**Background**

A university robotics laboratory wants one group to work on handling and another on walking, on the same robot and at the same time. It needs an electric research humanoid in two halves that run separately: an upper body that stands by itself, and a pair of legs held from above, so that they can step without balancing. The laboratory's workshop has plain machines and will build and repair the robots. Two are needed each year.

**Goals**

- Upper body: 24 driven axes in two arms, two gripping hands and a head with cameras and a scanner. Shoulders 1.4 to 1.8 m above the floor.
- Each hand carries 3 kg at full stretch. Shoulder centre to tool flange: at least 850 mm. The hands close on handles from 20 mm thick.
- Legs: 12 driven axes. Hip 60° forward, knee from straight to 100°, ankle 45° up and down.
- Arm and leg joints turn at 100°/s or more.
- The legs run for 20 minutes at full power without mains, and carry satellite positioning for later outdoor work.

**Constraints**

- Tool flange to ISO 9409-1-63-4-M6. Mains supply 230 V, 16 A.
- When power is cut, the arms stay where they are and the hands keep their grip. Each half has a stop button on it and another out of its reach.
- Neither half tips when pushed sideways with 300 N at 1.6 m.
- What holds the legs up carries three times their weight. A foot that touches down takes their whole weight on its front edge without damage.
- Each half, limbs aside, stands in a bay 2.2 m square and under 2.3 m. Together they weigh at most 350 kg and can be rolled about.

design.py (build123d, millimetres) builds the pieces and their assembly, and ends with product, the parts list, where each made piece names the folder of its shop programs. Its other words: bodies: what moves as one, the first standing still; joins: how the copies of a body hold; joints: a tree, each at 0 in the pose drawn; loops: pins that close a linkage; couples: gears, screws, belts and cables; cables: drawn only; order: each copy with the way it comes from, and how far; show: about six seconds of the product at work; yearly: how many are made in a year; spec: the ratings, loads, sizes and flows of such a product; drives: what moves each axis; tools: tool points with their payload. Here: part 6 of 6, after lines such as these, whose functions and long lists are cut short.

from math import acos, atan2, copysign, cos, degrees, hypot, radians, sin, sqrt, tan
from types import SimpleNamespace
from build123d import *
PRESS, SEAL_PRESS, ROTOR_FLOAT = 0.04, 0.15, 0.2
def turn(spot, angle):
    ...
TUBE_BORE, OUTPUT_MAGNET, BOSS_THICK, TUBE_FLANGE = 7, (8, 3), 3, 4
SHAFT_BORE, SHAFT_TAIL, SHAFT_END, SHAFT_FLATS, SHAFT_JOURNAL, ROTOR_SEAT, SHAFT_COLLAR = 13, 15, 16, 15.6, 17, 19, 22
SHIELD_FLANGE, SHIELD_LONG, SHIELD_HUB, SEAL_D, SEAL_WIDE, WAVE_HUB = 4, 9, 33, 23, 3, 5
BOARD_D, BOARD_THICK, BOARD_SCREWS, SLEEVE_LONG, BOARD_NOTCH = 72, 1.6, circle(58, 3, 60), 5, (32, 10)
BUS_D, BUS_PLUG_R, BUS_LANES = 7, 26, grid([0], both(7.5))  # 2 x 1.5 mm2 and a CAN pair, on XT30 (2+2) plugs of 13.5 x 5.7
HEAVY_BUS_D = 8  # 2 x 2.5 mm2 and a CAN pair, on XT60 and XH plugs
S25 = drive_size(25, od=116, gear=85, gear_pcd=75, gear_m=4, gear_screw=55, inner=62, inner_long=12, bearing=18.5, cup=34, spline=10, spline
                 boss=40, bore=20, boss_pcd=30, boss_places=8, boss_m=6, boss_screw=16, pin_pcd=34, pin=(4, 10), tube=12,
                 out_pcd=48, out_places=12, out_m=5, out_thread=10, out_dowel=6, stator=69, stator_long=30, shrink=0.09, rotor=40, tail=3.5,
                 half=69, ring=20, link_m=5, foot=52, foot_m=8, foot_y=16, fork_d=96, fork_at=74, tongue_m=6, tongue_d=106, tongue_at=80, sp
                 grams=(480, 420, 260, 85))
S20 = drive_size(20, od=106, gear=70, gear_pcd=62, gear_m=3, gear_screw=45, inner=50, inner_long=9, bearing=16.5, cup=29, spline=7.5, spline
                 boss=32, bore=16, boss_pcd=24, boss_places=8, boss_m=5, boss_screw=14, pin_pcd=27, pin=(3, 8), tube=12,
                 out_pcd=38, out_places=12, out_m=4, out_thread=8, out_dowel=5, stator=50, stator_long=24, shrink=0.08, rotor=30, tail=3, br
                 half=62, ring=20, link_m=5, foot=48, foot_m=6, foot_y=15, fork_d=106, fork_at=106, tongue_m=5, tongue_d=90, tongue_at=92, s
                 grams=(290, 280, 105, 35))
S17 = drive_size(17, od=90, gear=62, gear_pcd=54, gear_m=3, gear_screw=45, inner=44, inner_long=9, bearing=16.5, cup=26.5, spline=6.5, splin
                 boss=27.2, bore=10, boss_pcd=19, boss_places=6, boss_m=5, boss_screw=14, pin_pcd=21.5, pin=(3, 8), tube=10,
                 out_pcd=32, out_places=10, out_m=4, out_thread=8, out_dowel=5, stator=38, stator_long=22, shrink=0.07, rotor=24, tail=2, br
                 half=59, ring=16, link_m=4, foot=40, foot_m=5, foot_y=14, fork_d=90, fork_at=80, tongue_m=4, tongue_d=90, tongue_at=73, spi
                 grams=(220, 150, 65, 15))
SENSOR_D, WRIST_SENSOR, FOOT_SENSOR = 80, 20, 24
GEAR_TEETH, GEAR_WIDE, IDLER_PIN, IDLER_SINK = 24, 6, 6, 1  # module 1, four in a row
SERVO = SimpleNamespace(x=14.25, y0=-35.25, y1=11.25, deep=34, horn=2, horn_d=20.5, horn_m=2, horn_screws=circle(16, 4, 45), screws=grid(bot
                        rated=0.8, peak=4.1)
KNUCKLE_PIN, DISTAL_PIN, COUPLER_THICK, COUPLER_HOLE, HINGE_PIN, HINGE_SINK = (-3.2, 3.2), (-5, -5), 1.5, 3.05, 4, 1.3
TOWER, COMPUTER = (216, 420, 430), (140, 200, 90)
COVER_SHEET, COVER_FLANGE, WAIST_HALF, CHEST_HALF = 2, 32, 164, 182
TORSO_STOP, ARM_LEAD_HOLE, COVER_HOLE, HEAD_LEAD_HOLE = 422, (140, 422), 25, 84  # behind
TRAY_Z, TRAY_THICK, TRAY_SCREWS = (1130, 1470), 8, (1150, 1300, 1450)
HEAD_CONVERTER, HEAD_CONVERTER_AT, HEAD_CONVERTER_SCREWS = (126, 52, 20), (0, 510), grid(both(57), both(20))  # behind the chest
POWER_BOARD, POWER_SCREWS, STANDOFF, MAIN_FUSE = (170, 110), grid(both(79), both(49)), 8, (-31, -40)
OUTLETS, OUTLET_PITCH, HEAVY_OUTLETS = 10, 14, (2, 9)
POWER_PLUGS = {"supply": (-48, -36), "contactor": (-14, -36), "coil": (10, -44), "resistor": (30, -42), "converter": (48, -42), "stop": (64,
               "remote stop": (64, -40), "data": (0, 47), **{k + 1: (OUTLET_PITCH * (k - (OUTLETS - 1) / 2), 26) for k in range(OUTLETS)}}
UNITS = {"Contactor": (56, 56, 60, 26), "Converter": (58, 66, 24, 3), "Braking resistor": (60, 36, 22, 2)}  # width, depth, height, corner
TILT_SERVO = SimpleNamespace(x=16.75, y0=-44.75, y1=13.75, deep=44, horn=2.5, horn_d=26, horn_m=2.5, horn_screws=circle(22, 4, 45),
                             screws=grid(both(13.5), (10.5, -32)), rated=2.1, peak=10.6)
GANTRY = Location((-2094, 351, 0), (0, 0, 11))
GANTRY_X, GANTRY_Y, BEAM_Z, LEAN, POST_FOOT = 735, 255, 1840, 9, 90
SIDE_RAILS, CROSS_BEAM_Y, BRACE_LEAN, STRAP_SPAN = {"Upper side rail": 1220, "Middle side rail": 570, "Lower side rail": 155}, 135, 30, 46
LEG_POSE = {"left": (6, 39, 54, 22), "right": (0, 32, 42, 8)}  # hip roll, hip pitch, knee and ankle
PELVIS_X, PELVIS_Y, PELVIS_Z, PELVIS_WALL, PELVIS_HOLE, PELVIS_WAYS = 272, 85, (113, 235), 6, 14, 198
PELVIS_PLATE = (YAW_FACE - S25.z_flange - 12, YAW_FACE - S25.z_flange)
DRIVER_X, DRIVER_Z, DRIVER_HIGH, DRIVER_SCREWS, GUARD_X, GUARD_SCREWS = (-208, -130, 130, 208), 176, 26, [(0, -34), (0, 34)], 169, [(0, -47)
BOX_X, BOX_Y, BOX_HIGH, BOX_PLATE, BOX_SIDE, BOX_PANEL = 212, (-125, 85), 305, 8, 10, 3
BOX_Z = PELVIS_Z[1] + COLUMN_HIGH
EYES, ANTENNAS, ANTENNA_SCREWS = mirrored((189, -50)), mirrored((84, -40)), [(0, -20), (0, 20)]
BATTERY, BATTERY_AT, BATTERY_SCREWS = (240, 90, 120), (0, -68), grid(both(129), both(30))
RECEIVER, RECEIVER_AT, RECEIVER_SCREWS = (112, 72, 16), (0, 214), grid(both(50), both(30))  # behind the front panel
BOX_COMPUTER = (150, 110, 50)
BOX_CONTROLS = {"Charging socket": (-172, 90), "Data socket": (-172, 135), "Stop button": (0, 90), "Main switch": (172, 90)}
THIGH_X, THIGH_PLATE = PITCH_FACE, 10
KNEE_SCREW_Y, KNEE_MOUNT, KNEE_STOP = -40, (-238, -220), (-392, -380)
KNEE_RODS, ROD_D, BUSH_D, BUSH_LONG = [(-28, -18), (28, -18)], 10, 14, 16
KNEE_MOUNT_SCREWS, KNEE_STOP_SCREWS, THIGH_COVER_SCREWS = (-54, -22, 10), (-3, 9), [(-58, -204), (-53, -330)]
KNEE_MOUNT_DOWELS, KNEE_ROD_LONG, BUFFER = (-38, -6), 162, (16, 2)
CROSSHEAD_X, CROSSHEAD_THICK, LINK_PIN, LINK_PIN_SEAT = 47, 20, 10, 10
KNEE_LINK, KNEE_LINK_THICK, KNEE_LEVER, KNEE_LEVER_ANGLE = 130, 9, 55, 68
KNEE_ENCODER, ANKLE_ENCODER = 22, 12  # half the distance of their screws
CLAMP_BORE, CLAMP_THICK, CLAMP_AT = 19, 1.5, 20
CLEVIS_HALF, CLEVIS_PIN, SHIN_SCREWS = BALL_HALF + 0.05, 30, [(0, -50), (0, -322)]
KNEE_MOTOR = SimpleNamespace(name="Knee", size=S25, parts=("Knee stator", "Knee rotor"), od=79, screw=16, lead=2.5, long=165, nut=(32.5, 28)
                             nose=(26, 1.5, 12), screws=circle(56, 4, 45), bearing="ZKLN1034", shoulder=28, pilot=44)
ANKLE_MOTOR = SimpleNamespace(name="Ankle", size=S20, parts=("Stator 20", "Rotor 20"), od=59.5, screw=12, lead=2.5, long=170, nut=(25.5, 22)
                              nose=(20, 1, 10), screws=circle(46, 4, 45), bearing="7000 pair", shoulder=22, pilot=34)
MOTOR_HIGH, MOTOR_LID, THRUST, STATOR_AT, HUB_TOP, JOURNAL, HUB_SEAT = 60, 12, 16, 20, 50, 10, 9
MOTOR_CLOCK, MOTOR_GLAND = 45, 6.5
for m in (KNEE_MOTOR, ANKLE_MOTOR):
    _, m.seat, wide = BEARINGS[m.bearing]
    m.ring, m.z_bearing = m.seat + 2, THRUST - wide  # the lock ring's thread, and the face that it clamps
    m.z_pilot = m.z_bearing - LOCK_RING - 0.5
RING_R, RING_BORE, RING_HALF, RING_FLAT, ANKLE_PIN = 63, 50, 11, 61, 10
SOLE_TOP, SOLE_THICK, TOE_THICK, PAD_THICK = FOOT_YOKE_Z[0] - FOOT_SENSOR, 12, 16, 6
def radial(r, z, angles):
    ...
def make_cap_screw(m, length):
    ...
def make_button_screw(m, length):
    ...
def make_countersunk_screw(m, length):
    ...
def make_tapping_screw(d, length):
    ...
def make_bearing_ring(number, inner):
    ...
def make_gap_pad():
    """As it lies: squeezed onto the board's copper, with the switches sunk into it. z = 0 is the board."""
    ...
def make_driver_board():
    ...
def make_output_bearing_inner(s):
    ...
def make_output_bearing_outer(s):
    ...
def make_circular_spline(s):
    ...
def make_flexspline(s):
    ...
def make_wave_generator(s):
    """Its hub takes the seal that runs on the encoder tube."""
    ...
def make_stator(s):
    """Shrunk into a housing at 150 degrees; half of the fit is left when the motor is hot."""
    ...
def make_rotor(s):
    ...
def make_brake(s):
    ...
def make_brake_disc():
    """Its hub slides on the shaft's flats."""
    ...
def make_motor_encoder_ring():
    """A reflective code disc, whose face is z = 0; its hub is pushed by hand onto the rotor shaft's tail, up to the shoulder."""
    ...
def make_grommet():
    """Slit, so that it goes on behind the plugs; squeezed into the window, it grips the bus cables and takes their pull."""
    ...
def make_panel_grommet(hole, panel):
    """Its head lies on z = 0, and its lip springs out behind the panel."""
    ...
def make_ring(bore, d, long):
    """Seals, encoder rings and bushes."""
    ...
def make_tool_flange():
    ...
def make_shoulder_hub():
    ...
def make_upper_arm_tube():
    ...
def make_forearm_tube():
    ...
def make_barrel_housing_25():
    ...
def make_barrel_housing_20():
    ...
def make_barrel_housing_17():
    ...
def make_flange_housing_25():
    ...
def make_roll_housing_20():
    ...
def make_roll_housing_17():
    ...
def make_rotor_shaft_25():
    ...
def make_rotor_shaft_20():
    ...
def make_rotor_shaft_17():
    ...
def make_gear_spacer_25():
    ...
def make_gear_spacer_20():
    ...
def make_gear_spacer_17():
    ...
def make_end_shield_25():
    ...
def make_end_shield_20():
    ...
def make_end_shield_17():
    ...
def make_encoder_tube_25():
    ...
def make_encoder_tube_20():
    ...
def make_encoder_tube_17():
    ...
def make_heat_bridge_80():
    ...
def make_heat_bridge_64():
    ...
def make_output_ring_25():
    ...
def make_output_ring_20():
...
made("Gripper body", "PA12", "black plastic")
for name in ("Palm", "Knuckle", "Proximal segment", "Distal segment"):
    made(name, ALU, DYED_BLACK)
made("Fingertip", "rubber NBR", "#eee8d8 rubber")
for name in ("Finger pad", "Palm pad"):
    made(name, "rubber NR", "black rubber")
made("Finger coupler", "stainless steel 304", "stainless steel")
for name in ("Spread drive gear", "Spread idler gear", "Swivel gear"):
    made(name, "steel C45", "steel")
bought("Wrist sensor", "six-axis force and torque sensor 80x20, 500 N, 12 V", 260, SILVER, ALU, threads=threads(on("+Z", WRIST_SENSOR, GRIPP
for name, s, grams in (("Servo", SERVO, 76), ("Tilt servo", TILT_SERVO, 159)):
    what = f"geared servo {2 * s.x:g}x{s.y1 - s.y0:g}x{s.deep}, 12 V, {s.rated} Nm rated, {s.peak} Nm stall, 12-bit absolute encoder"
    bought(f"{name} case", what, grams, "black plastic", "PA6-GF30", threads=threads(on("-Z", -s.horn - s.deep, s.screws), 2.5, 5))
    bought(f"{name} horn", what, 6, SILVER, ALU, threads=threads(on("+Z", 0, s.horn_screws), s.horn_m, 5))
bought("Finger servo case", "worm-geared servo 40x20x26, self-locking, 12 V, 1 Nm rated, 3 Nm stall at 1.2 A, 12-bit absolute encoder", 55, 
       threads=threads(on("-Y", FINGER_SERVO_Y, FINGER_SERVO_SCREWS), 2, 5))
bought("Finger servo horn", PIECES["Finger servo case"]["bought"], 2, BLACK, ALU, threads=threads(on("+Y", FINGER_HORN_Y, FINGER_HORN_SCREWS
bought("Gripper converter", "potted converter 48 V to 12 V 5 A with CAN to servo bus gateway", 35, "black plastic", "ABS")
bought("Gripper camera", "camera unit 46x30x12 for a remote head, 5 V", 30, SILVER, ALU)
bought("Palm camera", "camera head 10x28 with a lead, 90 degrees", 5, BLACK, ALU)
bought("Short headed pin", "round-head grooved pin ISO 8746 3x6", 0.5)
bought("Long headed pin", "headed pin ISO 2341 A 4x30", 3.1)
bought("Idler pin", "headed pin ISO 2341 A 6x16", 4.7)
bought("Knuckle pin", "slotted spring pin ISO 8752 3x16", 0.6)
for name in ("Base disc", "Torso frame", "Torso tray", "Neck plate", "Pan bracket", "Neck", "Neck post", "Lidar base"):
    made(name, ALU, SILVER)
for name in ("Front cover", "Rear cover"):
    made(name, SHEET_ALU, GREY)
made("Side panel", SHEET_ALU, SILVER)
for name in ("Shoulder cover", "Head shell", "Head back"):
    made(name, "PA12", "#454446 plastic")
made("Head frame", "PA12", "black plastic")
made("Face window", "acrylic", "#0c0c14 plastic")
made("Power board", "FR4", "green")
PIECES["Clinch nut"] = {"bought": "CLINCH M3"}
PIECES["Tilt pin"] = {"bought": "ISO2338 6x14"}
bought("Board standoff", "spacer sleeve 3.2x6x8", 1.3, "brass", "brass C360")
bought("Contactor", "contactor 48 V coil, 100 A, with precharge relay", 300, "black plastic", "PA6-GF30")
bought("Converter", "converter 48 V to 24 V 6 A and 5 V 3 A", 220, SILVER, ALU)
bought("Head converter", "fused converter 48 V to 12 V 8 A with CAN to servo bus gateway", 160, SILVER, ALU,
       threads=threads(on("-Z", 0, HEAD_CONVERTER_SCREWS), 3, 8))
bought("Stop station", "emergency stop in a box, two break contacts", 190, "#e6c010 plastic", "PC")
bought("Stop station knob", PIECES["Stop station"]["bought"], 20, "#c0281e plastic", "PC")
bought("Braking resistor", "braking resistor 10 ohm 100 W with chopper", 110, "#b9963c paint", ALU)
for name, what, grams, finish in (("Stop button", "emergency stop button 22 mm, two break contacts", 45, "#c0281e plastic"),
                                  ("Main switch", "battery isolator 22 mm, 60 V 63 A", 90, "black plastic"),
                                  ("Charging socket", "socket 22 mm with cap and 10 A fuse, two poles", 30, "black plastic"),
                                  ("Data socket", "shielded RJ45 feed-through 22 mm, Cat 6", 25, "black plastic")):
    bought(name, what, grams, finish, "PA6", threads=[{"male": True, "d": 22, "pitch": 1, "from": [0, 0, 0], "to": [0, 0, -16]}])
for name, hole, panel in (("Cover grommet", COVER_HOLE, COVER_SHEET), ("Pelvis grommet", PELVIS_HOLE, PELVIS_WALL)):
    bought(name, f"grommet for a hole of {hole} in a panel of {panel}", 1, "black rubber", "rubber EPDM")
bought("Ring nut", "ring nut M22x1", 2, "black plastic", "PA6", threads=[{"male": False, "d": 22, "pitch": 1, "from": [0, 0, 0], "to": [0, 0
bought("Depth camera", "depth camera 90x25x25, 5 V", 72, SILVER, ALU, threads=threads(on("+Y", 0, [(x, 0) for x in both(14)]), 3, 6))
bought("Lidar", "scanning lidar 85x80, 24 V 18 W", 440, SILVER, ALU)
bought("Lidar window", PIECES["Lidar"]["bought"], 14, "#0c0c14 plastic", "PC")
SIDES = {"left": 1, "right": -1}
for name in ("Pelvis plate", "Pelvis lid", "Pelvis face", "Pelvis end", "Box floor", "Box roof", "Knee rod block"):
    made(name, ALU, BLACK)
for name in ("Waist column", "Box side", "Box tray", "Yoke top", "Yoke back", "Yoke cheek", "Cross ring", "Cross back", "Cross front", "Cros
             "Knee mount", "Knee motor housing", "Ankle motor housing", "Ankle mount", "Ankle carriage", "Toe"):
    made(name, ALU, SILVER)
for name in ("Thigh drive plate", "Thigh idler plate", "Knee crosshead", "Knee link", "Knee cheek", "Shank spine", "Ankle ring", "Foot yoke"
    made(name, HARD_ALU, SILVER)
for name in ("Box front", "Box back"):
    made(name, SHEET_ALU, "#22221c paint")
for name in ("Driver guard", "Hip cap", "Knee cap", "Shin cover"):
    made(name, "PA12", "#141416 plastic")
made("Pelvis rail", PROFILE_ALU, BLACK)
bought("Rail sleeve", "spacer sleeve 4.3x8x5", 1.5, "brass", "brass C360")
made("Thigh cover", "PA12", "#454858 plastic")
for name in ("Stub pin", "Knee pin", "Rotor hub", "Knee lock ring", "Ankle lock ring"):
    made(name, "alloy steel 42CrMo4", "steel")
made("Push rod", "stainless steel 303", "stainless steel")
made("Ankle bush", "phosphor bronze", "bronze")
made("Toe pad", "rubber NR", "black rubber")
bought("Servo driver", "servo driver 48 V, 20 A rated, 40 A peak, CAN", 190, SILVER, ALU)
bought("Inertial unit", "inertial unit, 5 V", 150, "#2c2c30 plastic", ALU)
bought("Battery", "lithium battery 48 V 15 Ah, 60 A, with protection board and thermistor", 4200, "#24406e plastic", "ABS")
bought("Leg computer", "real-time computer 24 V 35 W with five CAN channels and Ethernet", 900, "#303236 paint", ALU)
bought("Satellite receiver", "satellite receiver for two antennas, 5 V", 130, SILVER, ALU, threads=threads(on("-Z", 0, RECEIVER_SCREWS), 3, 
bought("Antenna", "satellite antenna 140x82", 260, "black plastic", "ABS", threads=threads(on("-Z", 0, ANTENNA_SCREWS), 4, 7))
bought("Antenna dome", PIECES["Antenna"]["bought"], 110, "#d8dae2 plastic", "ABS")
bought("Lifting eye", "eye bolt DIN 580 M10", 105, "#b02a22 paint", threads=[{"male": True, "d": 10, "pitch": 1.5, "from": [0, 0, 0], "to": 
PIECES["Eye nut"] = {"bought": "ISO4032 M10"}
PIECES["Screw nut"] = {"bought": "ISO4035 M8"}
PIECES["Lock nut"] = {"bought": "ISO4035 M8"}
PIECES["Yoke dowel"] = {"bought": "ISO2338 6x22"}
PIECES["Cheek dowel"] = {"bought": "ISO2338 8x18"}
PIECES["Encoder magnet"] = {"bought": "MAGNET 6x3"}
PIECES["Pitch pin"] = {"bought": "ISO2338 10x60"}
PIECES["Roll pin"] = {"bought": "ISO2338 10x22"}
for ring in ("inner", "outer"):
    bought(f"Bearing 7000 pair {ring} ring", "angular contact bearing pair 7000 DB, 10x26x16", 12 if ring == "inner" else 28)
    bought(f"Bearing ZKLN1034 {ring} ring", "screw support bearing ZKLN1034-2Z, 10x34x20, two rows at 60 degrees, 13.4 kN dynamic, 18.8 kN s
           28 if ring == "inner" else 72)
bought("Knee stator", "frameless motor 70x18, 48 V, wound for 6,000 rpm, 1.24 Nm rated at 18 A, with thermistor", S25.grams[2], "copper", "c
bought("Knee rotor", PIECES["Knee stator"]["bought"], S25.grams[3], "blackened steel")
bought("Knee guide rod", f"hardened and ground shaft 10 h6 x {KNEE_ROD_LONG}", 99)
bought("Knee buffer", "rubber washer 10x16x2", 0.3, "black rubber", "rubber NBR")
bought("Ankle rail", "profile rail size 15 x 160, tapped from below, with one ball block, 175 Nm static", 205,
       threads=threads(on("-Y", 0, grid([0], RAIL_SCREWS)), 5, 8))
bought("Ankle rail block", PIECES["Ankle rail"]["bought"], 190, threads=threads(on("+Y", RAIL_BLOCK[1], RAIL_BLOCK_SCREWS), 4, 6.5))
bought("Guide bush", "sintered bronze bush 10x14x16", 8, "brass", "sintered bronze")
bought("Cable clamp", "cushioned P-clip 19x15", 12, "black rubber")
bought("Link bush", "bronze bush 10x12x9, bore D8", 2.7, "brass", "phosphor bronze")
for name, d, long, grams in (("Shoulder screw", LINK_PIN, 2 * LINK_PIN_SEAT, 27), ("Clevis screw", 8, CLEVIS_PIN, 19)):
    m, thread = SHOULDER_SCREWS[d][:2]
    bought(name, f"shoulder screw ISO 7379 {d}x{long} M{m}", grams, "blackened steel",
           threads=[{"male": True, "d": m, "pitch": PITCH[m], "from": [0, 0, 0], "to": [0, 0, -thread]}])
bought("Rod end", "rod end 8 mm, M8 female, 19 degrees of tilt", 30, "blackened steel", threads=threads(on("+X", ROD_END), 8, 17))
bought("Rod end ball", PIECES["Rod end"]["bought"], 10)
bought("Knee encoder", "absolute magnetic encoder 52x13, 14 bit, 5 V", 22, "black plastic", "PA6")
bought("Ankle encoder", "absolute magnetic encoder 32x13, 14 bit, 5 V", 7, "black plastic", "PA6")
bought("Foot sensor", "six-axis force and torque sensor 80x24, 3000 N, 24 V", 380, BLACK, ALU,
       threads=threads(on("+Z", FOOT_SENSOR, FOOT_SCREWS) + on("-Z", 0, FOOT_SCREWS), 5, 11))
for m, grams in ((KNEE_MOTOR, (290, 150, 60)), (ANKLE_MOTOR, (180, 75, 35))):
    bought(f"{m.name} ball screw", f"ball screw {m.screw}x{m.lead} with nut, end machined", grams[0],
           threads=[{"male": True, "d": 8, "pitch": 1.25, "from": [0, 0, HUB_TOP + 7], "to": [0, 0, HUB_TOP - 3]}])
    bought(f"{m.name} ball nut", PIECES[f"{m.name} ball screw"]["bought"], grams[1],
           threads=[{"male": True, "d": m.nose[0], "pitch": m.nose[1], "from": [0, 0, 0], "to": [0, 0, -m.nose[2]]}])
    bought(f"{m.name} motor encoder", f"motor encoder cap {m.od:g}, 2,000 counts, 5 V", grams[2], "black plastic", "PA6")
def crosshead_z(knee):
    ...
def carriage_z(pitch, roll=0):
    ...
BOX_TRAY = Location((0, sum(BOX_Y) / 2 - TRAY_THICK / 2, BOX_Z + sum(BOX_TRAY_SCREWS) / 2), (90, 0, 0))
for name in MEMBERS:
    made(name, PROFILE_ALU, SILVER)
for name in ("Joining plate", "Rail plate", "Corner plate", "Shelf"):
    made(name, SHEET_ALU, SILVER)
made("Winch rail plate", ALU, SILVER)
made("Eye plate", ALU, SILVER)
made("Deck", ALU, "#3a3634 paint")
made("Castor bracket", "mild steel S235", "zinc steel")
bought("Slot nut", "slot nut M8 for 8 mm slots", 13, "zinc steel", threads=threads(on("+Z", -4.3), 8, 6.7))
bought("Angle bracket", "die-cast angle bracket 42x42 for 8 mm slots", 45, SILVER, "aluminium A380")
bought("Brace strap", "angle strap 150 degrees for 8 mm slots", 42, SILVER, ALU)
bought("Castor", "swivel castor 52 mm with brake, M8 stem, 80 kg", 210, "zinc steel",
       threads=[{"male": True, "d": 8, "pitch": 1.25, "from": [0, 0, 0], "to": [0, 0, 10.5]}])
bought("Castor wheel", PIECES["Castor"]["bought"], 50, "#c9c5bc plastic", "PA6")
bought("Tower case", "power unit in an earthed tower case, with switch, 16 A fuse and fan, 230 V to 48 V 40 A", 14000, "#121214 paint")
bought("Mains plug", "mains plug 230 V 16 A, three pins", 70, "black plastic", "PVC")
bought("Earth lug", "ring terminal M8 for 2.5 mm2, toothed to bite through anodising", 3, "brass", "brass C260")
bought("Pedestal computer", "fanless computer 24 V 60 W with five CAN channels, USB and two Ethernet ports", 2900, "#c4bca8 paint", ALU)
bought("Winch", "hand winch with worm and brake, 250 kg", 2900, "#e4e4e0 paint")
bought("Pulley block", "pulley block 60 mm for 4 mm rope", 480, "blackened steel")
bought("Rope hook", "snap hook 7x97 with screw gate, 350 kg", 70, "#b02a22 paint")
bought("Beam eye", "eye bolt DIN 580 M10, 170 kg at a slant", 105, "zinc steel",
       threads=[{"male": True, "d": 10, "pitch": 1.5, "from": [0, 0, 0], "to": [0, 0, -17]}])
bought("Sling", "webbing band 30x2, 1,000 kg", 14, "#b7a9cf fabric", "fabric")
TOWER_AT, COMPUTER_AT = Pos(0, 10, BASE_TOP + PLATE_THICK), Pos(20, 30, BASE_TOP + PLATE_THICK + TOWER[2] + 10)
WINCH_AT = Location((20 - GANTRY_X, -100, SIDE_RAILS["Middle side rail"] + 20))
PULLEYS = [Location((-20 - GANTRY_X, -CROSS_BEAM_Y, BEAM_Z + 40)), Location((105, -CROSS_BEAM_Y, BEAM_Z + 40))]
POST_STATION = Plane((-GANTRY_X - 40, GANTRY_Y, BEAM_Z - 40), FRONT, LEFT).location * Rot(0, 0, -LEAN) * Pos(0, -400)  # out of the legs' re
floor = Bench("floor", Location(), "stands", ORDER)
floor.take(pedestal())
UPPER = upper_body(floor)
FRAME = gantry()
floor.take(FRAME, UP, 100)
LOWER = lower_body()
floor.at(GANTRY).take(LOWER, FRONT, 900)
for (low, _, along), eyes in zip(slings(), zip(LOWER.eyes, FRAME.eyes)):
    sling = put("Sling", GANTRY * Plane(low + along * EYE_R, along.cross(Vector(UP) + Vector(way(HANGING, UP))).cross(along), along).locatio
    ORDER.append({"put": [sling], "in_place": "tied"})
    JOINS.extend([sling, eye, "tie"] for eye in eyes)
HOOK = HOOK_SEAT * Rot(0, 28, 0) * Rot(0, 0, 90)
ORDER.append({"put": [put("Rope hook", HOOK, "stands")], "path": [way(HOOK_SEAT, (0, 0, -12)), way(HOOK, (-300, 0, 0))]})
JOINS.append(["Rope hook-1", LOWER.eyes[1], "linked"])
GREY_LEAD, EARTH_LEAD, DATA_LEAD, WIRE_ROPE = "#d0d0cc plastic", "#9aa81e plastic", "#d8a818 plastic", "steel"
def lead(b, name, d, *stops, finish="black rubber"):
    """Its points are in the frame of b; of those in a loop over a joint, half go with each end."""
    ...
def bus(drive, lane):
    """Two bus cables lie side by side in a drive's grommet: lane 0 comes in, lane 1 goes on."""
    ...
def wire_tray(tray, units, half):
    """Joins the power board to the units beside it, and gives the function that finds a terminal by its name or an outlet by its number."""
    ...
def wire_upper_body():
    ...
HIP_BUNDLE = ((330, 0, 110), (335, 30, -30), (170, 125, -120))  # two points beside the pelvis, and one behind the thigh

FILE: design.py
def wire_lower_body():
    b, tray = LOWER, LOWER.at(LOWER.frame * BOX_TRAY)
    terminal = wire_tray(tray, BOX_UNITS, "box")
    socket = lambda k: plug(tray, (14 * k, -20, -TRAY_THICK - BOX_COMPUTER[2]), DOWN)
    under_tray = lambda x, z=143: plug(b, (x, -20, BOX_Z + z), BACK)
    down = lambda x, y: through(b, (x, y, BOX_Z), DOWN, 20)
    contact = lambda name, z: plug(b, (-BOX_CONTROLS[name][0], BOX_Y[1] + BOX_PANEL - PANEL_DEEP, BOX_Z + BOX_CONTROLS[name][1] + z), FRONT)
    battery = lambda s: plug(b, (s * BATTERY[0] / 2, BATTERY_AT[1], BOX_Z + 70), (s, 0, 0))
    receiver = lambda x, s: plug(b, (x, BOX_Y[0] + RECEIVER[2] / 2, BOX_Z + RECEIVER_AT[1] + s * RECEIVER[1] / 2), (0, 0, s))
    lead(b, "battery", 9, battery(-1), contact("Main switch", -5))
    lead(b, "box supply", 9, contact("Main switch", 5), terminal("supply"))
    lead(b, "charging", 5, contact("Charging socket", 0), battery(1))

    for side, s in SIDES.items():
        leg, low, (front, rear) = b.legs[side], b.legs[side].shank, b.faces
        drivers = {"knee": (rear, -s * DRIVER_X[2]), "ankle a": (front, s * DRIVER_X[3]), "ankle b": (front, s * DRIVER_X[2])}
        driver = lambda name, y, x=0: plug(drivers[name][0], (drivers[name][1] + x, DRIVER_Z + y, PELVIS_WALL + DRIVER_HIGH), UP)
        grommet = lambda face, x: plug(face, (x, PELVIS_WAYS, PELVIS_WALL), UP)
        window = lambda x, y: plug(b, (s * x, y, PELVIS_PLATE[0]), DOWN)
        feeds = {leg.roll.name: (down(s * 14, 26), window(14, 26), bus(leg.roll, 0)),
                 leg.pitch.name: (down(s * 26, 10), window(26, 0), bus(leg.pitch, 0)),
                 f"{side} ankle drivers": (down(s * 42, 10), grommet(front, s * GUARD_X), driver("ankle b", 20, -18 * s)),
                 f"{side} knee driver": (down(s * 50, 32), grommet(rear, -s * GUARD_X), driver("knee", 20, 18 * s)),
                 leg.yaw.name: (down(s * 64, 18), bus(leg.yaw, 0))}
        for outlet, (name, stops) in zip(range(6, 11) if s > 0 else range(5, 0, -1), feeds.items()):
            d = HEAVY_BUS_D if outlet in HEAVY_OUTLETS else BUS_D
            lead(b, name, d, terminal(outlet), under_tray(BOX_UNITS["board"][0] + POWER_PLUGS[outlet][0], 134), *stops)
        lead(b, f"{side} second ankle driver", BUS_D, driver("ankle b", 0), driver("ankle a", 0))

        def bundle(x, y):
            """The motors' and the sensors' cables go down the outside of the hip together, to the clamp on the thigh."""
            (u, v, w), beside = HIP_BUNDLE[0], (s * x, y, 0)
            clamp = (s * (THIGH_X + THIGH_PLATE + CLAMP_THICK + CLAMP_BORE / 2 + x), KNEE_MOUNT_SCREWS[-1] + CLAMP_AT + y, sum(KNEE_MOUNT) / 2)
            return (plug(b, (s * (u + x), v + y, w), DOWN) + via(b, HIP_BUNDLE[1], side=s, beside=beside) + via(leg.thigh, HIP_BUNDLE[2], side=s, beside=beside)
                    + through(leg.thigh, clamp, DOWN, 18))

        for name, m, lane in zip(drivers, leg.motors, ((-4, 4), (-4, -4), (4, 4))):
            gland = m.at(m.frame * radial(m.motor.od / 2 + 1, MOTOR_HIGH + MOTOR_GLAND, [90 - MOTOR_CLOCK])[0])
            lead(b, m.name, 7, driver(name, -20), bundle(*lane), plug(gland, (0, 0, 0), UP))

        def sensor(e, pitch, angle):
            x, y = turn((1, 0), angle)
            return plug(e, (s * x * (pitch - 3.5), y * (pitch - 3.5), -4.5), (s * x, y, 0))

        lead(b, f"{side} knee encoder", 7, socket(2 * s), down(s * 80, 28), through(b, (s * (PELVIS_X + 3), 0, PELVIS_WAYS), (s, 0, 0), 8), bundle(4, -4),
             sensor(leg.knee_encoder, KNEE_ENCODER, 70))
        lead(low, f"{side} pitch encoder", 4, sensor(leg.knee_encoder, KNEE_ENCODER, -30), sensor(low.pitch_encoder, ANKLE_ENCODER, 90))
        lead(low.foot, f"{side} roll encoder", 4, sensor(low.pitch_encoder, ANKLE_ENCODER, -50), sensor(low.roll_encoder, ANKLE_ENCODER, 35))
        lead(low.foot, f"{side} foot sensor", 4, sensor(low.roll_encoder, ANKLE_ENCODER, 90), plug(low.foot, (0, SENSOR_D / 2, SOLE_TOP + 6), BACK))

    lead(b, "leg computer supply", 4, terminal("Converter", (18, -22)), under_tray(135), socket(5))
    lead(b, "box data", 8, terminal("data"), under_tray(-36), socket(-1))
    x, z = BOX_CONTROLS["Data socket"]
    post = FRAME.at(GANTRY * Pos(GANTRY_X, GANTRY_Y, BEAM_Z - 40) * Rot(LEAN, 0, 0))
    lead(b, "box command", 5, plug(tray, (56, 10, -TRAY_THICK - BOX_COMPUTER[2]), DOWN), contact("Data socket", 0), finish=DATA_LEAD)
    lead(floor, "command", 5, plug(b, (-x, BOX_Y[1] + BOX_PANEL, BOX_Z + z), BACK, 15), through(FRAME, (370, CROSS_BEAM_Y, BEAM_Z + 43), RIGHT, 460),
         through(post, (-20, 43, -750), DOWN, 1400), through(floor, (-730, 1100, 2.5), RIGHT, 900), through(floor, (130, 700, 2.5), FRONT, 200),
         plug(floor.at(COMPUTER_AT), (40, COMPUTER[1] / 2, 60), BACK), finish=DATA_LEAD)
    lead(b, "box stop", 4, terminal("stop"), under_tray(-20), contact("Stop button", 0))
    lead(b, "post stop", 4, terminal("remote stop"), under_tray(-27), down(-30, 48), through(FRAME, (-480, CROSS_BEAM_Y, BEAM_Z + 42), LEFT, 560),
         plug(FRAME.at(GANTRY * POST_STATION), (0, 34, STATION_HIGH / 2), BACK))
    lead(b, "inertial unit", 3, socket(0), down(0, 12), plug(b, (0, -PELVIS_Y - PELVIS_WALL, PELVIS_WAYS), BACK, 8))
    lead(b, "receiver", 3, receiver(30, -1), under_tray(30), socket(3.5))
    for (x, y), side in zip(ANTENNAS, ("right", "left")):
        lead(b, f"{side} antenna", 3, plug(b, (x, y, BOX_Z + BOX_HIGH), DOWN, 10), receiver(SIDES[side] * 30, 1))


def rope():
    """From the winch over both pulleys to the hook."""
    g, hook = FRAME, Vector(point(HOOK, 0, 0, HOOK_LONG + 2 * HOOK_R))
    over = lambda block, a: plug(g.at(g.frame * block), (SHEAVE_R * cos(radians(a)), ROPE_Y + 2, SHEAVE_Z + SHEAVE_R * sin(radians(a))),
                                 (sin(radians(a)), 0, -cos(radians(a))))
    cable(4, plug(g.at(g.frame * WINCH_AT), (-77, -45, 60), UP), over(PULLEYS[0], 180), over(PULLEYS[0], 135), over(PULLEYS[0], 90), over(PULLEYS[1], 90),
          over(PULLEYS[1], 50), over(PULLEYS[1], 10), plug(floor, hook, (Vector(over(PULLEYS[1], 10)[0][1]) - hook).normalized()), finish=WIRE_ROPE)


wire_upper_body()
wire_lower_body()
rope()


if __name__ == "__main__":
    assembly = Compound(children=[
        *copies("Base long rail", make_base_long_rail()),  # Base long rail
        *copies("Base middle rail", make_base_middle_rail()),  # Base middle rail
        *copies("Base end rail", make_base_end_rail()),  # Base end rail
        *copies("Pedestal post", make_pedestal_post()),  # Pedestal post
        *copies("Post packer", make_post_packer()),  # Post packer
        *copies("Pedestal rail", make_pedestal_rail()),  # Pedestal rail
        *copies("Joining plate", make_joining_plate()),  # Joining plate
        *copies("Shelf", make_shelf()),  # Shelf
        *copies("Deck", make_deck()),  # Deck
        *copies("Base disc", make_base_disc()),  # Base disc
        *copies("Torso tray", make_torso_tray()),  # Torso tray
        *copies("Power board", make_power_board()),  # Power board
        *copies("Flange housing 25", make_flange_housing_25()),  # Flange housing 25
        *copies("Rotor shaft 25", make_rotor_shaft_25()),  # Rotor shaft 25
        *copies("End shield 25", make_end_shield_25()),  # End shield 25
        *copies("Gear spacer 25", make_gear_spacer_25()),  # Gear spacer 25
        *copies("Encoder tube 25", make_encoder_tube_25()),  # Encoder tube 25
        *copies("Driver board", make_driver_board()),  # Driver board
        *copies("Drive cap 25", make_drive_cap_25()),  # Drive cap 25
        *copies("Torso frame", make_torso_frame()),  # Torso frame
        *copies("Shoulder hub", make_shoulder_hub()),  # Shoulder hub
        *copies("Front cover", make_front_cover()),  # Front cover
        *copies("Rear cover", make_rear_cover()),  # Rear cover
        *copies("Side panel", make_side_panel()),  # Side panel
        *copies("Neck plate", make_neck_plate()),  # Neck plate
        *copies("Pan bracket", make_pan_bracket()),  # Pan bracket
        *copies("Neck", make_neck()),  # Neck
        *copies("Neck post", make_neck_post()),  # Neck post
        *copies("Shoulder cover", make_shoulder_cover()),  # Shoulder cover
        *copies("Head frame", make_head_frame()),  # Head frame
        *copies("Head shell", make_head_shell()),  # Head shell
        *copies("Face window", make_face_window()),  # Face window
        *copies("Head back", make_head_back()),  # Head back
        *copies("Lidar base", make_lidar_base()),  # Lidar base
        *copies("Barrel housing 25", make_barrel_housing_25()),  # Barrel housing 25
        *copies("Output ring 25", make_output_ring_25()),  # Output ring 25
        *copies("End ring 25", make_end_ring_25()),  # End ring 25
        *copies("Fork 25", make_fork_25()),  # Fork 25
        *copies("Tongue 25", make_tongue_25()),  # Tongue 25
        *copies("Roll housing 20", make_roll_housing_20()),  # Roll housing 20
        *copies("Rotor shaft 20", make_rotor_shaft_20()),  # Rotor shaft 20
        *copies("End shield 20", make_end_shield_20()),  # End shield 20
        *copies("Gear spacer 20", make_gear_spacer_20()),  # Gear spacer 20
        *copies("Encoder tube 20", make_encoder_tube_20()),  # Encoder tube 20
        *copies("Upper arm tube", make_upper_arm_tube()),  # Upper arm tube
        *copies("Barrel housing 20", make_barrel_housing_20()),  # Barrel housing 20
        *copies("Output ring 20", make_output_ring_20()),  # Output ring 20
        *copies("End ring 20", make_end_ring_20()),  # End ring 20
        *copies("Fork 20", make_fork_20()),  # Fork 20
        *copies("Tongue 20", make_tongue_20()),  # Tongue 20
        *copies("Drive cap 20", make_drive_cap_20()),  # Drive cap 20
        *copies("Roll housing 17", make_roll_housing_17()),  # Roll housing 17
        *copies("Rotor shaft 17", make_rotor_shaft_17()),  # Rotor shaft 17
        *copies("End shield 17", make_end_shield_17()),  # End shield 17
        *copies("Gear spacer 17", make_gear_spacer_17()),  # Gear spacer 17
        *copies("Encoder tube 17", make_encoder_tube_17()),  # Encoder tube 17
        *copies("Forearm tube", make_forearm_tube()),  # Forearm tube
        *copies("Barrel housing 17", make_barrel_housing_17()),  # Barrel housing 17

        *copies("Output ring 17", make_output_ring_17()),  # Output ring 17
        *copies("End ring 17", make_end_ring_17()),  # End ring 17
        *copies("Fork 17", make_fork_17()),  # Fork 17
        *copies("Tongue 17", make_tongue_17()),  # Tongue 17
        *copies("Drive cap 17", make_drive_cap_17()),  # Drive cap 17
        *copies("Tool flange", make_tool_flange()),  # Tool flange
        *copies("Gripper body", make_gripper_body()),  # Gripper body
        *copies("Spread drive gear", make_spread_drive_gear()),  # Spread drive gear
        *copies("Spread idler gear", make_spread_idler_gear()),  # Spread idler gear
        *copies("Palm", make_palm()),  # Palm
        *copies("Knuckle", make_knuckle()),  # Knuckle
        *copies("Proximal segment", make_proximal_segment()),  # Proximal segment
        *copies("Finger pad", make_finger_pad()),  # Finger pad
        *copies("Distal segment", make_distal_segment()),  # Distal segment
        *copies("Fingertip", make_fingertip()),  # Fingertip
        *copies("Palm pad", make_palm_pad()),  # Palm pad
        *copies("Swivel gear", make_swivel_gear()),  # Swivel gear
        *copies("Idler pin", make_clevis_pin(IDLER_PIN, 16)),  # Idler pin
        *copies("Knuckle pin", make_spring_pin()),  # Knuckle pin
        *copies("Finger coupler", make_finger_coupler()),  # Finger coupler
        *copies("Long beam", make_long_beam()),  # Long beam
        *copies("Side beam", make_side_beam()),  # Side beam
        *copies("Cross beam", make_cross_beam()),  # Cross beam
        *copies("Gantry post", make_gantry_post()),  # Gantry post
        *copies("Upper side rail", make_upper_side_rail()),  # Upper side rail
        *copies("Middle side rail", make_middle_side_rail()),  # Middle side rail
        *copies("Lower side rail", make_lower_side_rail()),  # Lower side rail
        *copies("Brace", make_brace()),  # Brace
        *copies("Rail plate", make_rail_plate()),  # Rail plate
        *copies("Winch rail plate", make_winch_rail_plate()),  # Winch rail plate
        *copies("Eye plate", make_eye_plate()),  # Eye plate
        *copies("Corner plate", make_corner_plate()),  # Corner plate
        *copies("Castor bracket", make_castor_bracket()),  # Castor bracket
        *copies("Pelvis plate", make_pelvis_plate()),  # Pelvis plate
        *copies("Yoke top", make_yoke_top()),  # Yoke top
        *copies("Yoke back", make_yoke_back()),  # Yoke back
        *copies("Cross ring", make_cross_ring()),  # Cross ring
        *copies("Cross bridge", make_cross_bridge()),  # Cross bridge
        *copies("Cross front", make_cross_front()),  # Cross front
        *copies("Stub pin", make_stub_pin()),  # Stub pin
        *copies("Cross back", make_cross_back()),  # Cross back
        *copies("Yoke cheek", make_yoke_cheek()),  # Yoke cheek
        *copies("Hip cap", make_hip_cap()),  # Hip cap
        *copies("Knee mount", make_knee_mount()),  # Knee mount
        *copies("Knee crosshead", make_knee_crosshead()),  # Knee crosshead
        *copies("Knee motor housing", make_knee_motor_housing()),  # Knee motor housing
        *copies("Rotor hub", make_rotor_hub()),  # Rotor hub
        *copies("Knee rod block", make_knee_rod_block()),  # Knee rod block
        *copies("Shank spine", make_shank_spine()),  # Shank spine
        *copies("Ankle mount", make_ankle_mount()),  # Ankle mount
        *copies("Ankle carriage", make_ankle_carriage()),  # Ankle carriage
        *copies("Ankle motor housing", make_ankle_motor_housing()),  # Ankle motor housing
        *copies("Knee pin", make_knee_pin()),  # Knee pin
        *copies("Knee link", make_knee_link()),  # Knee link
        *copies("Knee cheek", make_knee_cheek()),  # Knee cheek
        *copies("Shin cover", make_shin_cover()),  # Shin cover
        *copies("Sole", make_sole()),  # Sole
        *copies("Toe", make_toe()),  # Toe
        *copies("Toe pad", make_toe_pad()),  # Toe pad
        *copies("Foot yoke", make_foot_yoke()),  # Foot yoke
        *copies("Ankle ring", make_ankle_ring()),  # Ankle ring
        *copies("Push rod", make_push_rod()),  # Push rod
        *copies("Thigh drive plate", make_thigh_drive_plate()),  # Thigh drive plate
        *copies("Thigh idler plate", make_thigh_idler_plate()),  # Thigh idler plate
        *copies("Thigh cover", make_thigh_cover()),  # Thigh cover
        *copies("Knee cap", make_knee_cap()),  # Knee cap
        *copies("Box floor", make_box_floor()),  # Box floor
        *copies("Waist column", make_waist_column()),  # Waist column
        *copies("Pelvis lid", make_pelvis_lid()),  # Pelvis lid
        *copies("Box tray", make_box_tray()),  # Box tray
        *copies("Box roof", make_box_roof()),  # Box roof
        *copies("Box side", make_box_side()),  # Box side
        *copies("Box front", make_box_front()),  # Box front
        *copies("Box back", make_box_back()),  # Box back
        *copies("Pelvis face", make_pelvis_face()),  # Pelvis face
        *copies("Pelvis rail", make_pelvis_rail()),  # Pelvis rail
        *copies("Rail sleeve", make_ring(4.3, 8, SLEEVE_LONG)),  # Rail sleeve
        *copies("Driver guard", make_driver_guard()),  # Driver guard
        *copies("Pelvis end", make_pelvis_end()),  # Pelvis end
        *copies("Slot nut", make_slot_nut()),  # Slot nut
        *copies("Angle bracket", make_angle_bracket()),  # Angle bracket
        *copies("Castor", make_castor()),  # Castor
        *copies("Castor wheel", make_castor_wheel()),  # Castor wheel
        *copies("Tower case", make_tower_case()),  # Tower case
        *copies("Pedestal computer", make_pedestal_computer()),  # Pedestal computer
        *copies("Mains plug", make_mains_plug()),  # Mains plug
        *copies("Stop station", make_stop_station()),  # Stop station
        *copies("Stop station knob", make_stop_station_knob()),  # Stop station knob
        *copies("Earth lug", make_earth_lug()),  # Earth lug
        *copies("Board standoff", make_ring(3.2, 6, STANDOFF)),  # Board standoff
        *copies("Contactor", make_eared_unit(*UNITS["Contactor"])),  # Contactor
        *copies("Converter", make_eared_unit(*UNITS["Converter"])),  # Converter
        *copies("Braking resistor", make_eared_unit(*UNITS["Braking resistor"])),  # Braking resistor
        *copies("Bearing 6803 outer ring", make_bearing_ring("6803", False)),  # Bearing 6803 outer ring
        *copies("Bearing 6803 inner ring", make_bearing_ring("6803", True)),  # Bearing 6803 inner ring
        *copies("Stator 25", make_stator(S25)),  # Stator 25
        *copies("Rotor 25", make_rotor(S25)),  # Rotor 25
        *copies("Oil seal", make_ring(SHAFT_JOURNAL, SEAL_D + SEAL_PRESS, SEAL_WIDE)),  # Oil seal
        *copies("Wave generator 25 i160", make_wave_generator(S25)),  # Wave generator 25 i160
        *copies("Tube seal 12", make_ring(S25.tube, SHAFT_END + SEAL_PRESS, SEAL_WIDE)),  # Tube seal 12
        *copies("Tube seal 10", make_ring(S17.tube, SHAFT_END + SEAL_PRESS, SEAL_WIDE)),  # Tube seal 10
        *copies("Circular spline 25 i160", make_circular_spline(S25)),  # Circular spline 25 i160
        *copies("Output magnet", make_rod(*OUTPUT_MAGNET)),  # Output magnet
        *copies("Flexspline 25 i160", make_flexspline(S25)),  # Flexspline 25 i160
        *copies("Output bearing 25 outer ring", make_output_bearing_outer(S25)),  # Output bearing 25 outer ring
        *copies("Output bearing 25 inner ring", make_output_bearing_inner(S25)),  # Output bearing 25 inner ring
        *copies("Brake 80", make_brake(S25)),  # Brake 80
        *copies("Brake disc 80", make_brake_disc()),  # Brake disc 80
        *copies("Motor encoder ring", make_motor_encoder_ring()),  # Motor encoder ring
        *copies("Heat bridge 80", make_heat_bridge_80()),  # Heat bridge 80
        *copies("Heat bridge 64", make_heat_bridge_64()),  # Heat bridge 64
        *copies("Gap pad", make_gap_pad()),  # Gap pad
        *copies("Board sleeve", make_ring(3.2, 6, SLEEVE_LONG)),  # Board sleeve
        *copies("Grommet", make_grommet()),  # Grommet
        *copies("Clinch nut", make_clinch_nut()),  # Clinch nut
        *copies("Head converter", make_flat_unit(HEAD_CONVERTER, HEAD_CONVERTER_SCREWS)),  # Head converter
        *copies("Stop button", make_stop_button()),  # Stop button
        *copies("Ring nut", make_ring(22, 29, 5)),  # Ring nut
        *copies("Cover grommet", make_panel_grommet(COVER_HOLE, COVER_SHEET)),  # Cover grommet
        *copies("Bearing 6805 outer ring", make_bearing_ring("6805", False)),  # Bearing 6805 outer ring
        *copies("Bearing 6805 inner ring", make_bearing_ring("6805", True)),  # Bearing 6805 inner ring
        *copies("Servo case", make_servo_case(SERVO)),  # Servo case
        *copies("Servo horn", make_servo_horn(SERVO)),  # Servo horn
        *copies("Tilt servo case", make_servo_case(TILT_SERVO)),  # Tilt servo case
        *copies("Tilt servo horn", make_servo_horn(TILT_SERVO)),  # Tilt servo horn
        *copies("Depth camera", make_depth_camera()),  # Depth camera
        *copies("Tilt pin", make_rod(6, 14)),  # Tilt pin
        *copies("Lidar", make_lidar()),  # Lidar
        *copies("Lidar window", make_lidar_window()),  # Lidar window
        *copies("Dowel 6x12", make_rod(6, 12)),  # Dowel 6x12
        *copies("Dowel 4x10", make_rod(4, 10)),  # Dowel 4x10
        *copies("Dowel 3x8", make_rod(3, 8)),  # Dowel 3x8
        *copies("Dowel 5x12", make_rod(5, 12)),  # Dowel 5x12
        *copies("Stator 20", make_stator(S20)),  # Stator 20
        *copies("Rotor 20", make_rotor(S20)),  # Rotor 20
        *copies("Wave generator 20 i160", make_wave_generator(S20)),  # Wave generator 20 i160
        *copies("Circular spline 20 i160", make_circular_spline(S20)),  # Circular spline 20 i160
        *copies("Flexspline 20 i160", make_flexspline(S20)),  # Flexspline 20 i160
        *copies("Output bearing 20 outer ring", make_output_bearing_outer(S20)),  # Output bearing 20 outer ring
        *copies("Output bearing 20 inner ring", make_output_bearing_inner(S20)),  # Output bearing 20 inner ring
        *copies("Brake 64", make_brake(S20)),  # Brake 64
        *copies("Brake disc 64", make_brake_disc()),  # Brake disc 64
        *copies("Stator 17", make_stator(S17)),  # Stator 17
        *copies("Rotor 17", make_rotor(S17)),  # Rotor 17
        *copies("Wave generator 17 i120", make_wave_generator(S17)),  # Wave generator 17 i120
        *copies("Circular spline 17 i120", make_circular_spline(S17)),  # Circular spline 17 i120
        *copies("Flexspline 17 i120", make_flexspline(S17)),  # Flexspline 17 i120
        *copies("Output bearing 17 outer ring", make_output_bearing_outer(S17)),  # Output bearing 17 outer ring
        *copies("Output bearing 17 inner ring", make_output_bearing_inner(S17)),  # Output bearing 17 inner ring
        *copies("Dowel 4x12", make_rod(4, 12)),  # Dowel 4x12
        *copies("Wrist sensor", make_wrist_sensor()),  # Wrist sensor
        *copies("Gripper converter", make_gripper_converter()),  # Gripper converter
        *copies("Gripper camera", make_gripper_camera()),  # Gripper camera
        *copies("Palm camera", make_palm_camera()),  # Palm camera
        *copies("Finger servo case", make_finger_servo_case()),  # Finger servo case
        *copies("Finger servo horn", make_finger_servo_horn()),  # Finger servo horn
        *copies("Long headed pin", make_clevis_pin(HINGE_PIN, 30)),  # Long headed pin
        *copies("Short headed pin", make_headed_pin(3, 6)),  # Short headed pin
        *copies("Cable tie 106", make_cable_tie(S20.od)),  # Cable tie 106
        *copies("Cable tie 90", make_cable_tie(S17.od)),  # Cable tie 90
        *copies("Brace strap", make_brace_strap()),  # Brace strap
        *copies("Winch", make_winch()),  # Winch
        *copies("Pulley block", make_pulley_block()),  # Pulley block
        *copies("Lock nut", make_nut(8, 13, 4)),  # Lock nut
        *copies("Beam eye", make_eye_bolt(10, 17)),  # Beam eye
        *copies("Wave generator 25 i100", make_wave_generator(S25)),  # Wave generator 25 i100
        *copies("Circular spline 25 i100", make_circular_spline(S25)),  # Circular spline 25 i100
        *copies("Flexspline 25 i100", make_flexspline(S25)),  # Flexspline 25 i100
        *copies("Yoke dowel", make_rod(6, 22)),  # Yoke dowel
        *copies("Dowel 5x16", make_rod(5, 16)),  # Dowel 5x16
        *copies("Bearing 6202 outer ring", make_bearing_ring("6202", False)),  # Bearing 6202 outer ring
        *copies("Bearing 6202 inner ring", make_bearing_ring("6202", True)),  # Bearing 6202 inner ring
        *copies("Dowel 6x18", make_rod(6, 18)),  # Dowel 6x18
        *copies("Knee guide rod", make_rod(ROD_D, KNEE_ROD_LONG)),  # Knee guide rod
        *copies("Guide bush", make_ring(ROD_D + 0.05, BUSH_D + PRESS, BUSH_LONG)),  # Guide bush
        *copies("Bearing 7000 pair outer ring", make_bearing_ring("7000 pair", False)),  # Bearing 7000 pair outer ring
        *copies("Bearing 7000 pair inner ring", make_bearing_ring("7000 pair", True)),  # Bearing 7000 pair inner ring
        *copies("Bearing ZKLN1034 outer ring", make_bearing_ring("ZKLN1034", False)),  # Bearing ZKLN1034 outer ring
        *copies("Bearing ZKLN1034 inner ring", make_bearing_ring("ZKLN1034", True)),  # Bearing ZKLN1034 inner ring
        *copies("Knee lock ring", make_knee_lock_ring()),  # Knee lock ring
        *copies("Ankle lock ring", make_ankle_lock_ring()),  # Ankle lock ring
        *copies("Knee stator", make_stator(S25)),  # Knee stator
        *copies("Knee ball screw", make_ball_screw(KNEE_MOTOR)),  # Knee ball screw
        *copies("Knee rotor", make_rotor(S25)),  # Knee rotor
        *copies("Screw nut", make_nut(8, 13, 4)),  # Screw nut
        *copies("Encoder magnet", make_rod(6, 3)),  # Encoder magnet
        *copies("Knee motor encoder", make_motor_encoder(KNEE_MOTOR)),  # Knee motor encoder
        *copies("Knee ball nut", make_ball_nut(KNEE_MOTOR)),  # Knee ball nut
        *copies("Knee buffer", make_ring(ROD_D + 0.2, *BUFFER)),  # Knee buffer
        *copies("Ankle rail", make_ankle_rail()),  # Ankle rail
        *copies("Ankle rail block", make_ankle_rail_block()),  # Ankle rail block
        *copies("Ankle ball screw", make_ball_screw(ANKLE_MOTOR)),  # Ankle ball screw
        *copies("Ankle motor encoder", make_motor_encoder(ANKLE_MOTOR)),  # Ankle motor encoder
        *copies("Ankle ball nut", make_ball_nut(ANKLE_MOTOR)),  # Ankle ball nut
        *copies("Link bush", make_ring(LINK_PIN + 0.05, LINK_PIN + 2 + PRESS, KNEE_LINK_THICK)),  # Link bush
        *copies("Cheek dowel", make_rod(8, 18)),  # Cheek dowel
        *copies("Foot sensor", make_foot_sensor()),  # Foot sensor
        *copies("Ankle bush", make_ankle_bush()),  # Ankle bush
        *copies("Roll pin", make_rod(ANKLE_PIN, 22)),  # Roll pin
        *copies("Ankle encoder", make_joint_encoder(ANKLE_ENCODER)),  # Ankle encoder
        *copies("Pitch pin", make_rod(ANKLE_PIN, 60)),  # Pitch pin
        *copies("Rod end", make_rod_end_eye()),  # Rod end
        *copies("Rod end ball", make_rod_end_ball()),  # Rod end ball
        *copies("Clevis screw", make_shoulder_screw(8, CLEVIS_PIN)),  # Clevis screw
        *copies("Shoulder screw", make_shoulder_screw(LINK_PIN, 2 * LINK_PIN_SEAT)),  # Shoulder screw
        *copies("Cable clamp", make_cable_clamp()),  # Cable clamp
        *copies("Knee encoder", make_joint_encoder(KNEE_ENCODER)),  # Knee encoder
        *copies("Battery", make_cased_unit(BATTERY, BATTERY_SCREWS, 5)),  # Battery
        *copies("Leg computer", make_cased_unit(BOX_COMPUTER, BOX_COMPUTER_SCREWS, 4)),  # Leg computer
        *copies("Lifting eye", make_eye_bolt(10, 17)),  # Lifting eye
        *copies("Eye nut", make_nut(10, 16, 8.4)),  # Eye nut
        *copies("Antenna", make_antenna()),  # Antenna
        *copies("Antenna dome", make_antenna_dome()),  # Antenna dome
        *copies("Satellite receiver", make_flat_unit(RECEIVER, RECEIVER_SCREWS)),  # Satellite receiver
        *copies("Charging socket", make_charging_socket()),  # Charging socket
        *copies("Data socket", make_data_socket()),  # Data socket
        *copies("Main switch", make_main_switch()),  # Main switch
        *copies("Pelvis grommet", make_panel_grommet(PELVIS_HOLE, PELVIS_WALL)),  # Pelvis grommet
        *copies("Servo driver", make_servo_driver()),  # Servo driver
        *copies("Inertial unit", make_inertial_unit()),  # Inertial unit
        *copies("Sling", make_sling()),  # Sling
        *copies("Rope hook", make_rope_hook()),  # Rope hook
        *copies("Button screw M8x16", make_button_screw(8, 16)),  # Button screw M8x16
        *copies("Cap screw M8x35", make_cap_screw(8, 35)),  # Cap screw M8x35
        *copies("Cap screw M8x25", make_cap_screw(8, 25)),  # Cap screw M8x25
        *copies("Button screw M8x12", make_button_screw(8, 12)),  # Button screw M8x12
        *copies("Cap screw M3x16", make_cap_screw(3, 16)),  # Cap screw M3x16
        *copies("Cap screw M4x10", make_cap_screw(4, 10)),  # Cap screw M4x10
        *copies("Cap screw M4x55", make_cap_screw(4, 55)),  # Cap screw M4x55
        *copies("Cap screw M3x18", make_cap_screw(3, 18)),  # Cap screw M3x18
        *copies("Cap screw M3x12", make_cap_screw(3, 12)),  # Cap screw M3x12
        *copies("Cap screw M2.5x8", make_cap_screw(2.5, 8)),  # Cap screw M2.5x8
        *copies("Cap screw M5x18", make_cap_screw(5, 18)),  # Cap screw M5x18
        *copies("Cap screw M5x25", make_cap_screw(5, 25)),  # Cap screw M5x25
        *copies("Cap screw M5x30", make_cap_screw(5, 30)),  # Cap screw M5x30
        *copies("Cap screw M4x20", make_cap_screw(4, 20)),  # Cap screw M4x20
        *copies("Cap screw M6x45", make_cap_screw(6, 45)),  # Cap screw M6x45
        *copies("Button screw M3x8", make_button_screw(3, 8)),  # Button screw M3x8
        *copies("Button screw M4x10", make_button_screw(4, 10)),  # Button screw M4x10
        *copies("Cap screw M2.5x10", make_cap_screw(2.5, 10)),  # Cap screw M2.5x10
        *copies("Countersunk screw M4x16", make_countersunk_screw(4, 16)),  # Countersunk screw M4x16
        *copies("Countersunk screw M5x16", make_countersunk_screw(5, 16)),  # Countersunk screw M5x16
        *copies("Cap screw M2x20", make_cap_screw(2, 20)),  # Cap screw M2x20
        *copies("Cap screw M4x12", make_cap_screw(4, 12)),  # Cap screw M4x12
        *copies("Button screw M3x16", make_button_screw(3, 16)),  # Button screw M3x16
        *copies("Cap screw M3x10", make_cap_screw(3, 10)),  # Cap screw M3x10
        *copies("Tapping screw 2.9x13", make_tapping_screw(2.9, 13)),  # Tapping screw 2.9x13
        *copies("Tapping screw 4.2x22", make_tapping_screw(4.2, 22)),  # Tapping screw 4.2x22
        *copies("Cap screw M8x30", make_cap_screw(8, 30)),  # Cap screw M8x30
        *copies("Cap screw M5x16", make_cap_screw(5, 16)),  # Cap screw M5x16
        *copies("Cap screw M6x20", make_cap_screw(6, 20)),  # Cap screw M6x20
        *copies("Cap screw M3x45", make_cap_screw(3, 45)),  # Cap screw M3x45
        *copies("Cap screw M6x25", make_cap_screw(6, 25)),  # Cap screw M6x25
        *copies("Cap screw M5x20", make_cap_screw(5, 20)),  # Cap screw M5x20
        *copies("Countersunk screw M4x12", make_countersunk_screw(4, 12)),  # Countersunk screw M4x12
        *copies("Cap screw M4x16", make_cap_screw(4, 16)),  # Cap screw M4x16
        *copies("Cap screw M6x16", make_cap_screw(6, 16)),  # Cap screw M6x16
        *copies("Cap screw M2x10", make_cap_screw(2, 10)),  # Cap screw M2x10
        *copies("Tapping screw 2.9x9.5", make_tapping_screw(2.9, 9.5)),  # Tapping screw 2.9x9.5
        *copies("Cap screw M2x6", make_cap_screw(2, 6)),  # Cap screw M2x6
        *copies("Button screw M8x20", make_button_screw(8, 20)),  # Button screw M8x20
        *copies("Button screw M8x25", make_button_screw(8, 25)),  # Button screw M8x25
        *copies("Cap screw M2x8", make_cap_screw(2, 8)),  # Cap screw M2x8
        *copies("Countersunk screw M4x10", make_countersunk_screw(4, 10)),  # Countersunk screw M4x10
        *copies("Button screw M6x20", make_button_screw(6, 20)),  # Button screw M6x20
        *copies("Cap screw M5x14", make_cap_screw(5, 14)),  # Cap screw M5x14
        *copies("Cap screw M3x8", make_cap_screw(3, 8)),  # Cap screw M3x8
        *copies("Tapping screw 2.9x16", make_tapping_screw(2.9, 16)),  # Tapping screw 2.9x16
        *copies("Cap screw M8x20", make_cap_screw(8, 20)),  # Cap screw M8x20
        *copies("Cap screw M5x10", make_cap_screw(5, 10)),  # Cap screw M5x10
        *copies("Cap screw M4x14", make_cap_screw(4, 14)),  # Cap screw M4x14
        *copies("Button screw M4x20", make_button_screw(4, 20)),  # Button screw M4x20
        *copies("Button screw M5x16", make_button_screw(5, 16)),  # Button screw M5x16
        *copies("Button screw M4x16", make_button_screw(4, 16)),  # Button screw M4x16
        *copies("Cap screw M4x8", make_cap_screw(4, 8)),  # Cap screw M4x8
        *copies("Cap screw M2.5x12", make_cap_screw(2.5, 12)),  # Cap screw M2.5x12
        *copies("Button screw M4x25", make_button_screw(4, 25)),  # Button screw M4x25
    ])


def pose(**turns):
    moves = {}
    for name, value in turns.items():
        name = name.replace("_", " ")
        moves.update({f"{side} {name}": v for side, v in zip(SIDES, value)} if isinstance(value, tuple) else {name: value})
    return moves


def grip(curl, spread):
    return pose(thumb=(curl * 0.8, curl * 0.9), first_finger=(curl, curl), second_finger=(curl, curl), spread=(spread, spread))


def screws(knee, pitch, roll=(0, 0)):
    """The screw drives' travels that turn the knees and ankles so far; each a pair for left and right."""
    moves = {}
    for side, bend, tip, lean in zip(SIDES, knee, pitch, roll):
        _, _, knee_now, pitch_now = LEG_POSE[side]
        moves[f"{side} knee slide"] = round(crosshead_z(knee_now + bend) - crosshead_z(knee_now), 1)
        moves.update({f"{side} ankle {k} slide": round(carriage_z(pitch_now + tip, s * lean) - carriage_z(pitch_now), 1) for k, s in (("a", 1), ("b", -1))})
    return moves


SHOW = [
    (1.3, pose(shoulder_1=(-8, 8), shoulder_2=(-10, -10), elbow=(-25, -25), wrist_pitch=(60, -60), head_pan=25, head_tilt=8,
               hip_pitch=(-20, 20)) | screws((30, 8), (-10, 18))),
    (1.6, grip(95, 0) | pose(head_pan=-25, hip_pitch=(5, 0), hip_yaw=(8, -8)) | screws((10, 20), (0, 5))),
    (1.2, pose(shoulder_1=(-30, 25), shoulder_3=(12, 10), forearm_roll=(30, -30), wrist_roll=(-90, 90), head_pan=0, head_tilt=-25, hip_pitch=(25, -25),
               hip_roll=(4, -8), hip_yaw=(0, 0))
     | screws((0, 40), (8, 0), (6, -6))),
    (1.6, grip(0, 60)),
]
SHOW += [(1.2, {name: 0 for _, moves in SHOW for name in moves})]

product = {
    "name": "Two-part research humanoid",
    "yearly": 2,

    "pieces": {name: PIECES[name] for name in PLACES},
    "bodies": BODIES,
    "joins": JOINS,
    "joints": JOINTS,
    "loops": LOOPS,
    "couples": COUPLES,
    "drives": DRIVES,
    "tools": TOOLS,
    # Supply, upper body: 230 V mains plug and three-core lead to the power unit, whose earth is bonded to the pedestal; 48 V 40 A on to the power board.
    # Supply, legs: battery, 48 V 60 A peak, through the main switch to their own power board; it is charged in place through the fused socket.
    # Each power board: main fuse 40 A; the computer keeps the sum of its drives' currents under that. Ahead of the contactor it feeds only the
    #   contactor's coil and the converter for computer and sensors (24 V 6 A, 5 V 3 A). Behind the contactor lie the braking resistor and ten outlets,
    #   each with a CAN pair. Eight are fused at 15 A, for 2 x 1.5 mm2 on XT30 (2+2) plugs (15 A, 30 A for a moment); two heavy ones at 25 A,
    #   for 2 x 2.5 mm2 on XT60 plugs (30 A). Two outlets make one CAN bus, closed at both far ends.
    # What each outlet carries, with all its drives at rated load and full speed; each driver holds its draw to that, and gives its peak at lower speed:
    #   each arm: shoulders 1 and 2, 10 A each; shoulder 3 and elbow, 14 A; forearm, wrist and gripper, 12 A. Head, 2 A, on a heavy outlet.
    #   each leg: hip yaw, hip roll and hip pitch, 11 A each; both ankle screws, 14 A; knee, 18 A, on a heavy outlet.
    # Command: the pedestal computer runs both halves. Its Ethernet lead lies on the floor, goes up behind a rear post of the gantry,
    #   and hangs down to the data socket in the box's back; a patch lead joins that to the leg computer.
    # Stops: each half has a button on its back and a station out of its reach, in series, on four-core leads to the power board. One loop breaks
    #   the contactor's coil, which cuts every motor and servo and lets the brakes shut; the other is read by the computer.
    # 20 rotary drives: each driver board has a bus socket in and one out, and sockets for its motor (20 A peak), thermistor and brake (48 V 0.2 A).
    #   It reads the rotor's code disc by light, and the output's magnet on the axis. It switches at 40 kHz on a ceramic link with a clamp diode,
    #   holds the open brake at half voltage, and turns its current down when the thermistor beside its switches reads 85 degrees.
    # 6 screw motors: servo drivers on the pelvis (48 V, 40 A peak), the ankles' in front and the knees' behind; one hybrid cable to each motor's cap.
    # Knee and ankle encoders and foot sensor: one sensor cable a leg from the leg computer (24 V, 5 V, RS-485), looped through from each to the next.
    # Inertial unit and satellite receiver: one lead each to the leg computer; one from each antenna to the receiver.
    # Grippers: the arm's last bus ends in the gripper converter (12 V 5 A, servo bus), with a lead to each of the four servos and to the wrist sensor.
    #   The palm camera's lead goes to its unit on the gripper, and that has its own lead to the computer, tied to each link of the arm.
    # Head: the head converter (12 V 8 A, servo bus) feeds and commands the pan servo and, through it, the tilt servo; lidar (24 V) and
    #   depth camera (5 V) each have a lead to the pedestal computer.
    "cables": CABLES,
    "order": ORDER,
    "show": [{"move": moves, "seconds": seconds} for seconds, moves in SHOW],
    "spec": {"grams": 300000, "volts": 48, "watts": 1900, "mates": [["Tool flange-1", "PCD 63"], ["Tool flange-2", "PCD 63"]],
             # The payload in a hand; the legs' weight on the front toes of one foot; three times their weight on the gantry
             "loads": [{"on": "Palm-1", "newtons": 30}, *({"on": f"Toe-{k}", "newtons": 350, "way": UP} for k in (1, 3)),
                       *({"on": eye, "newtons": 1050} for eye in FRAME.eyes)]},
}
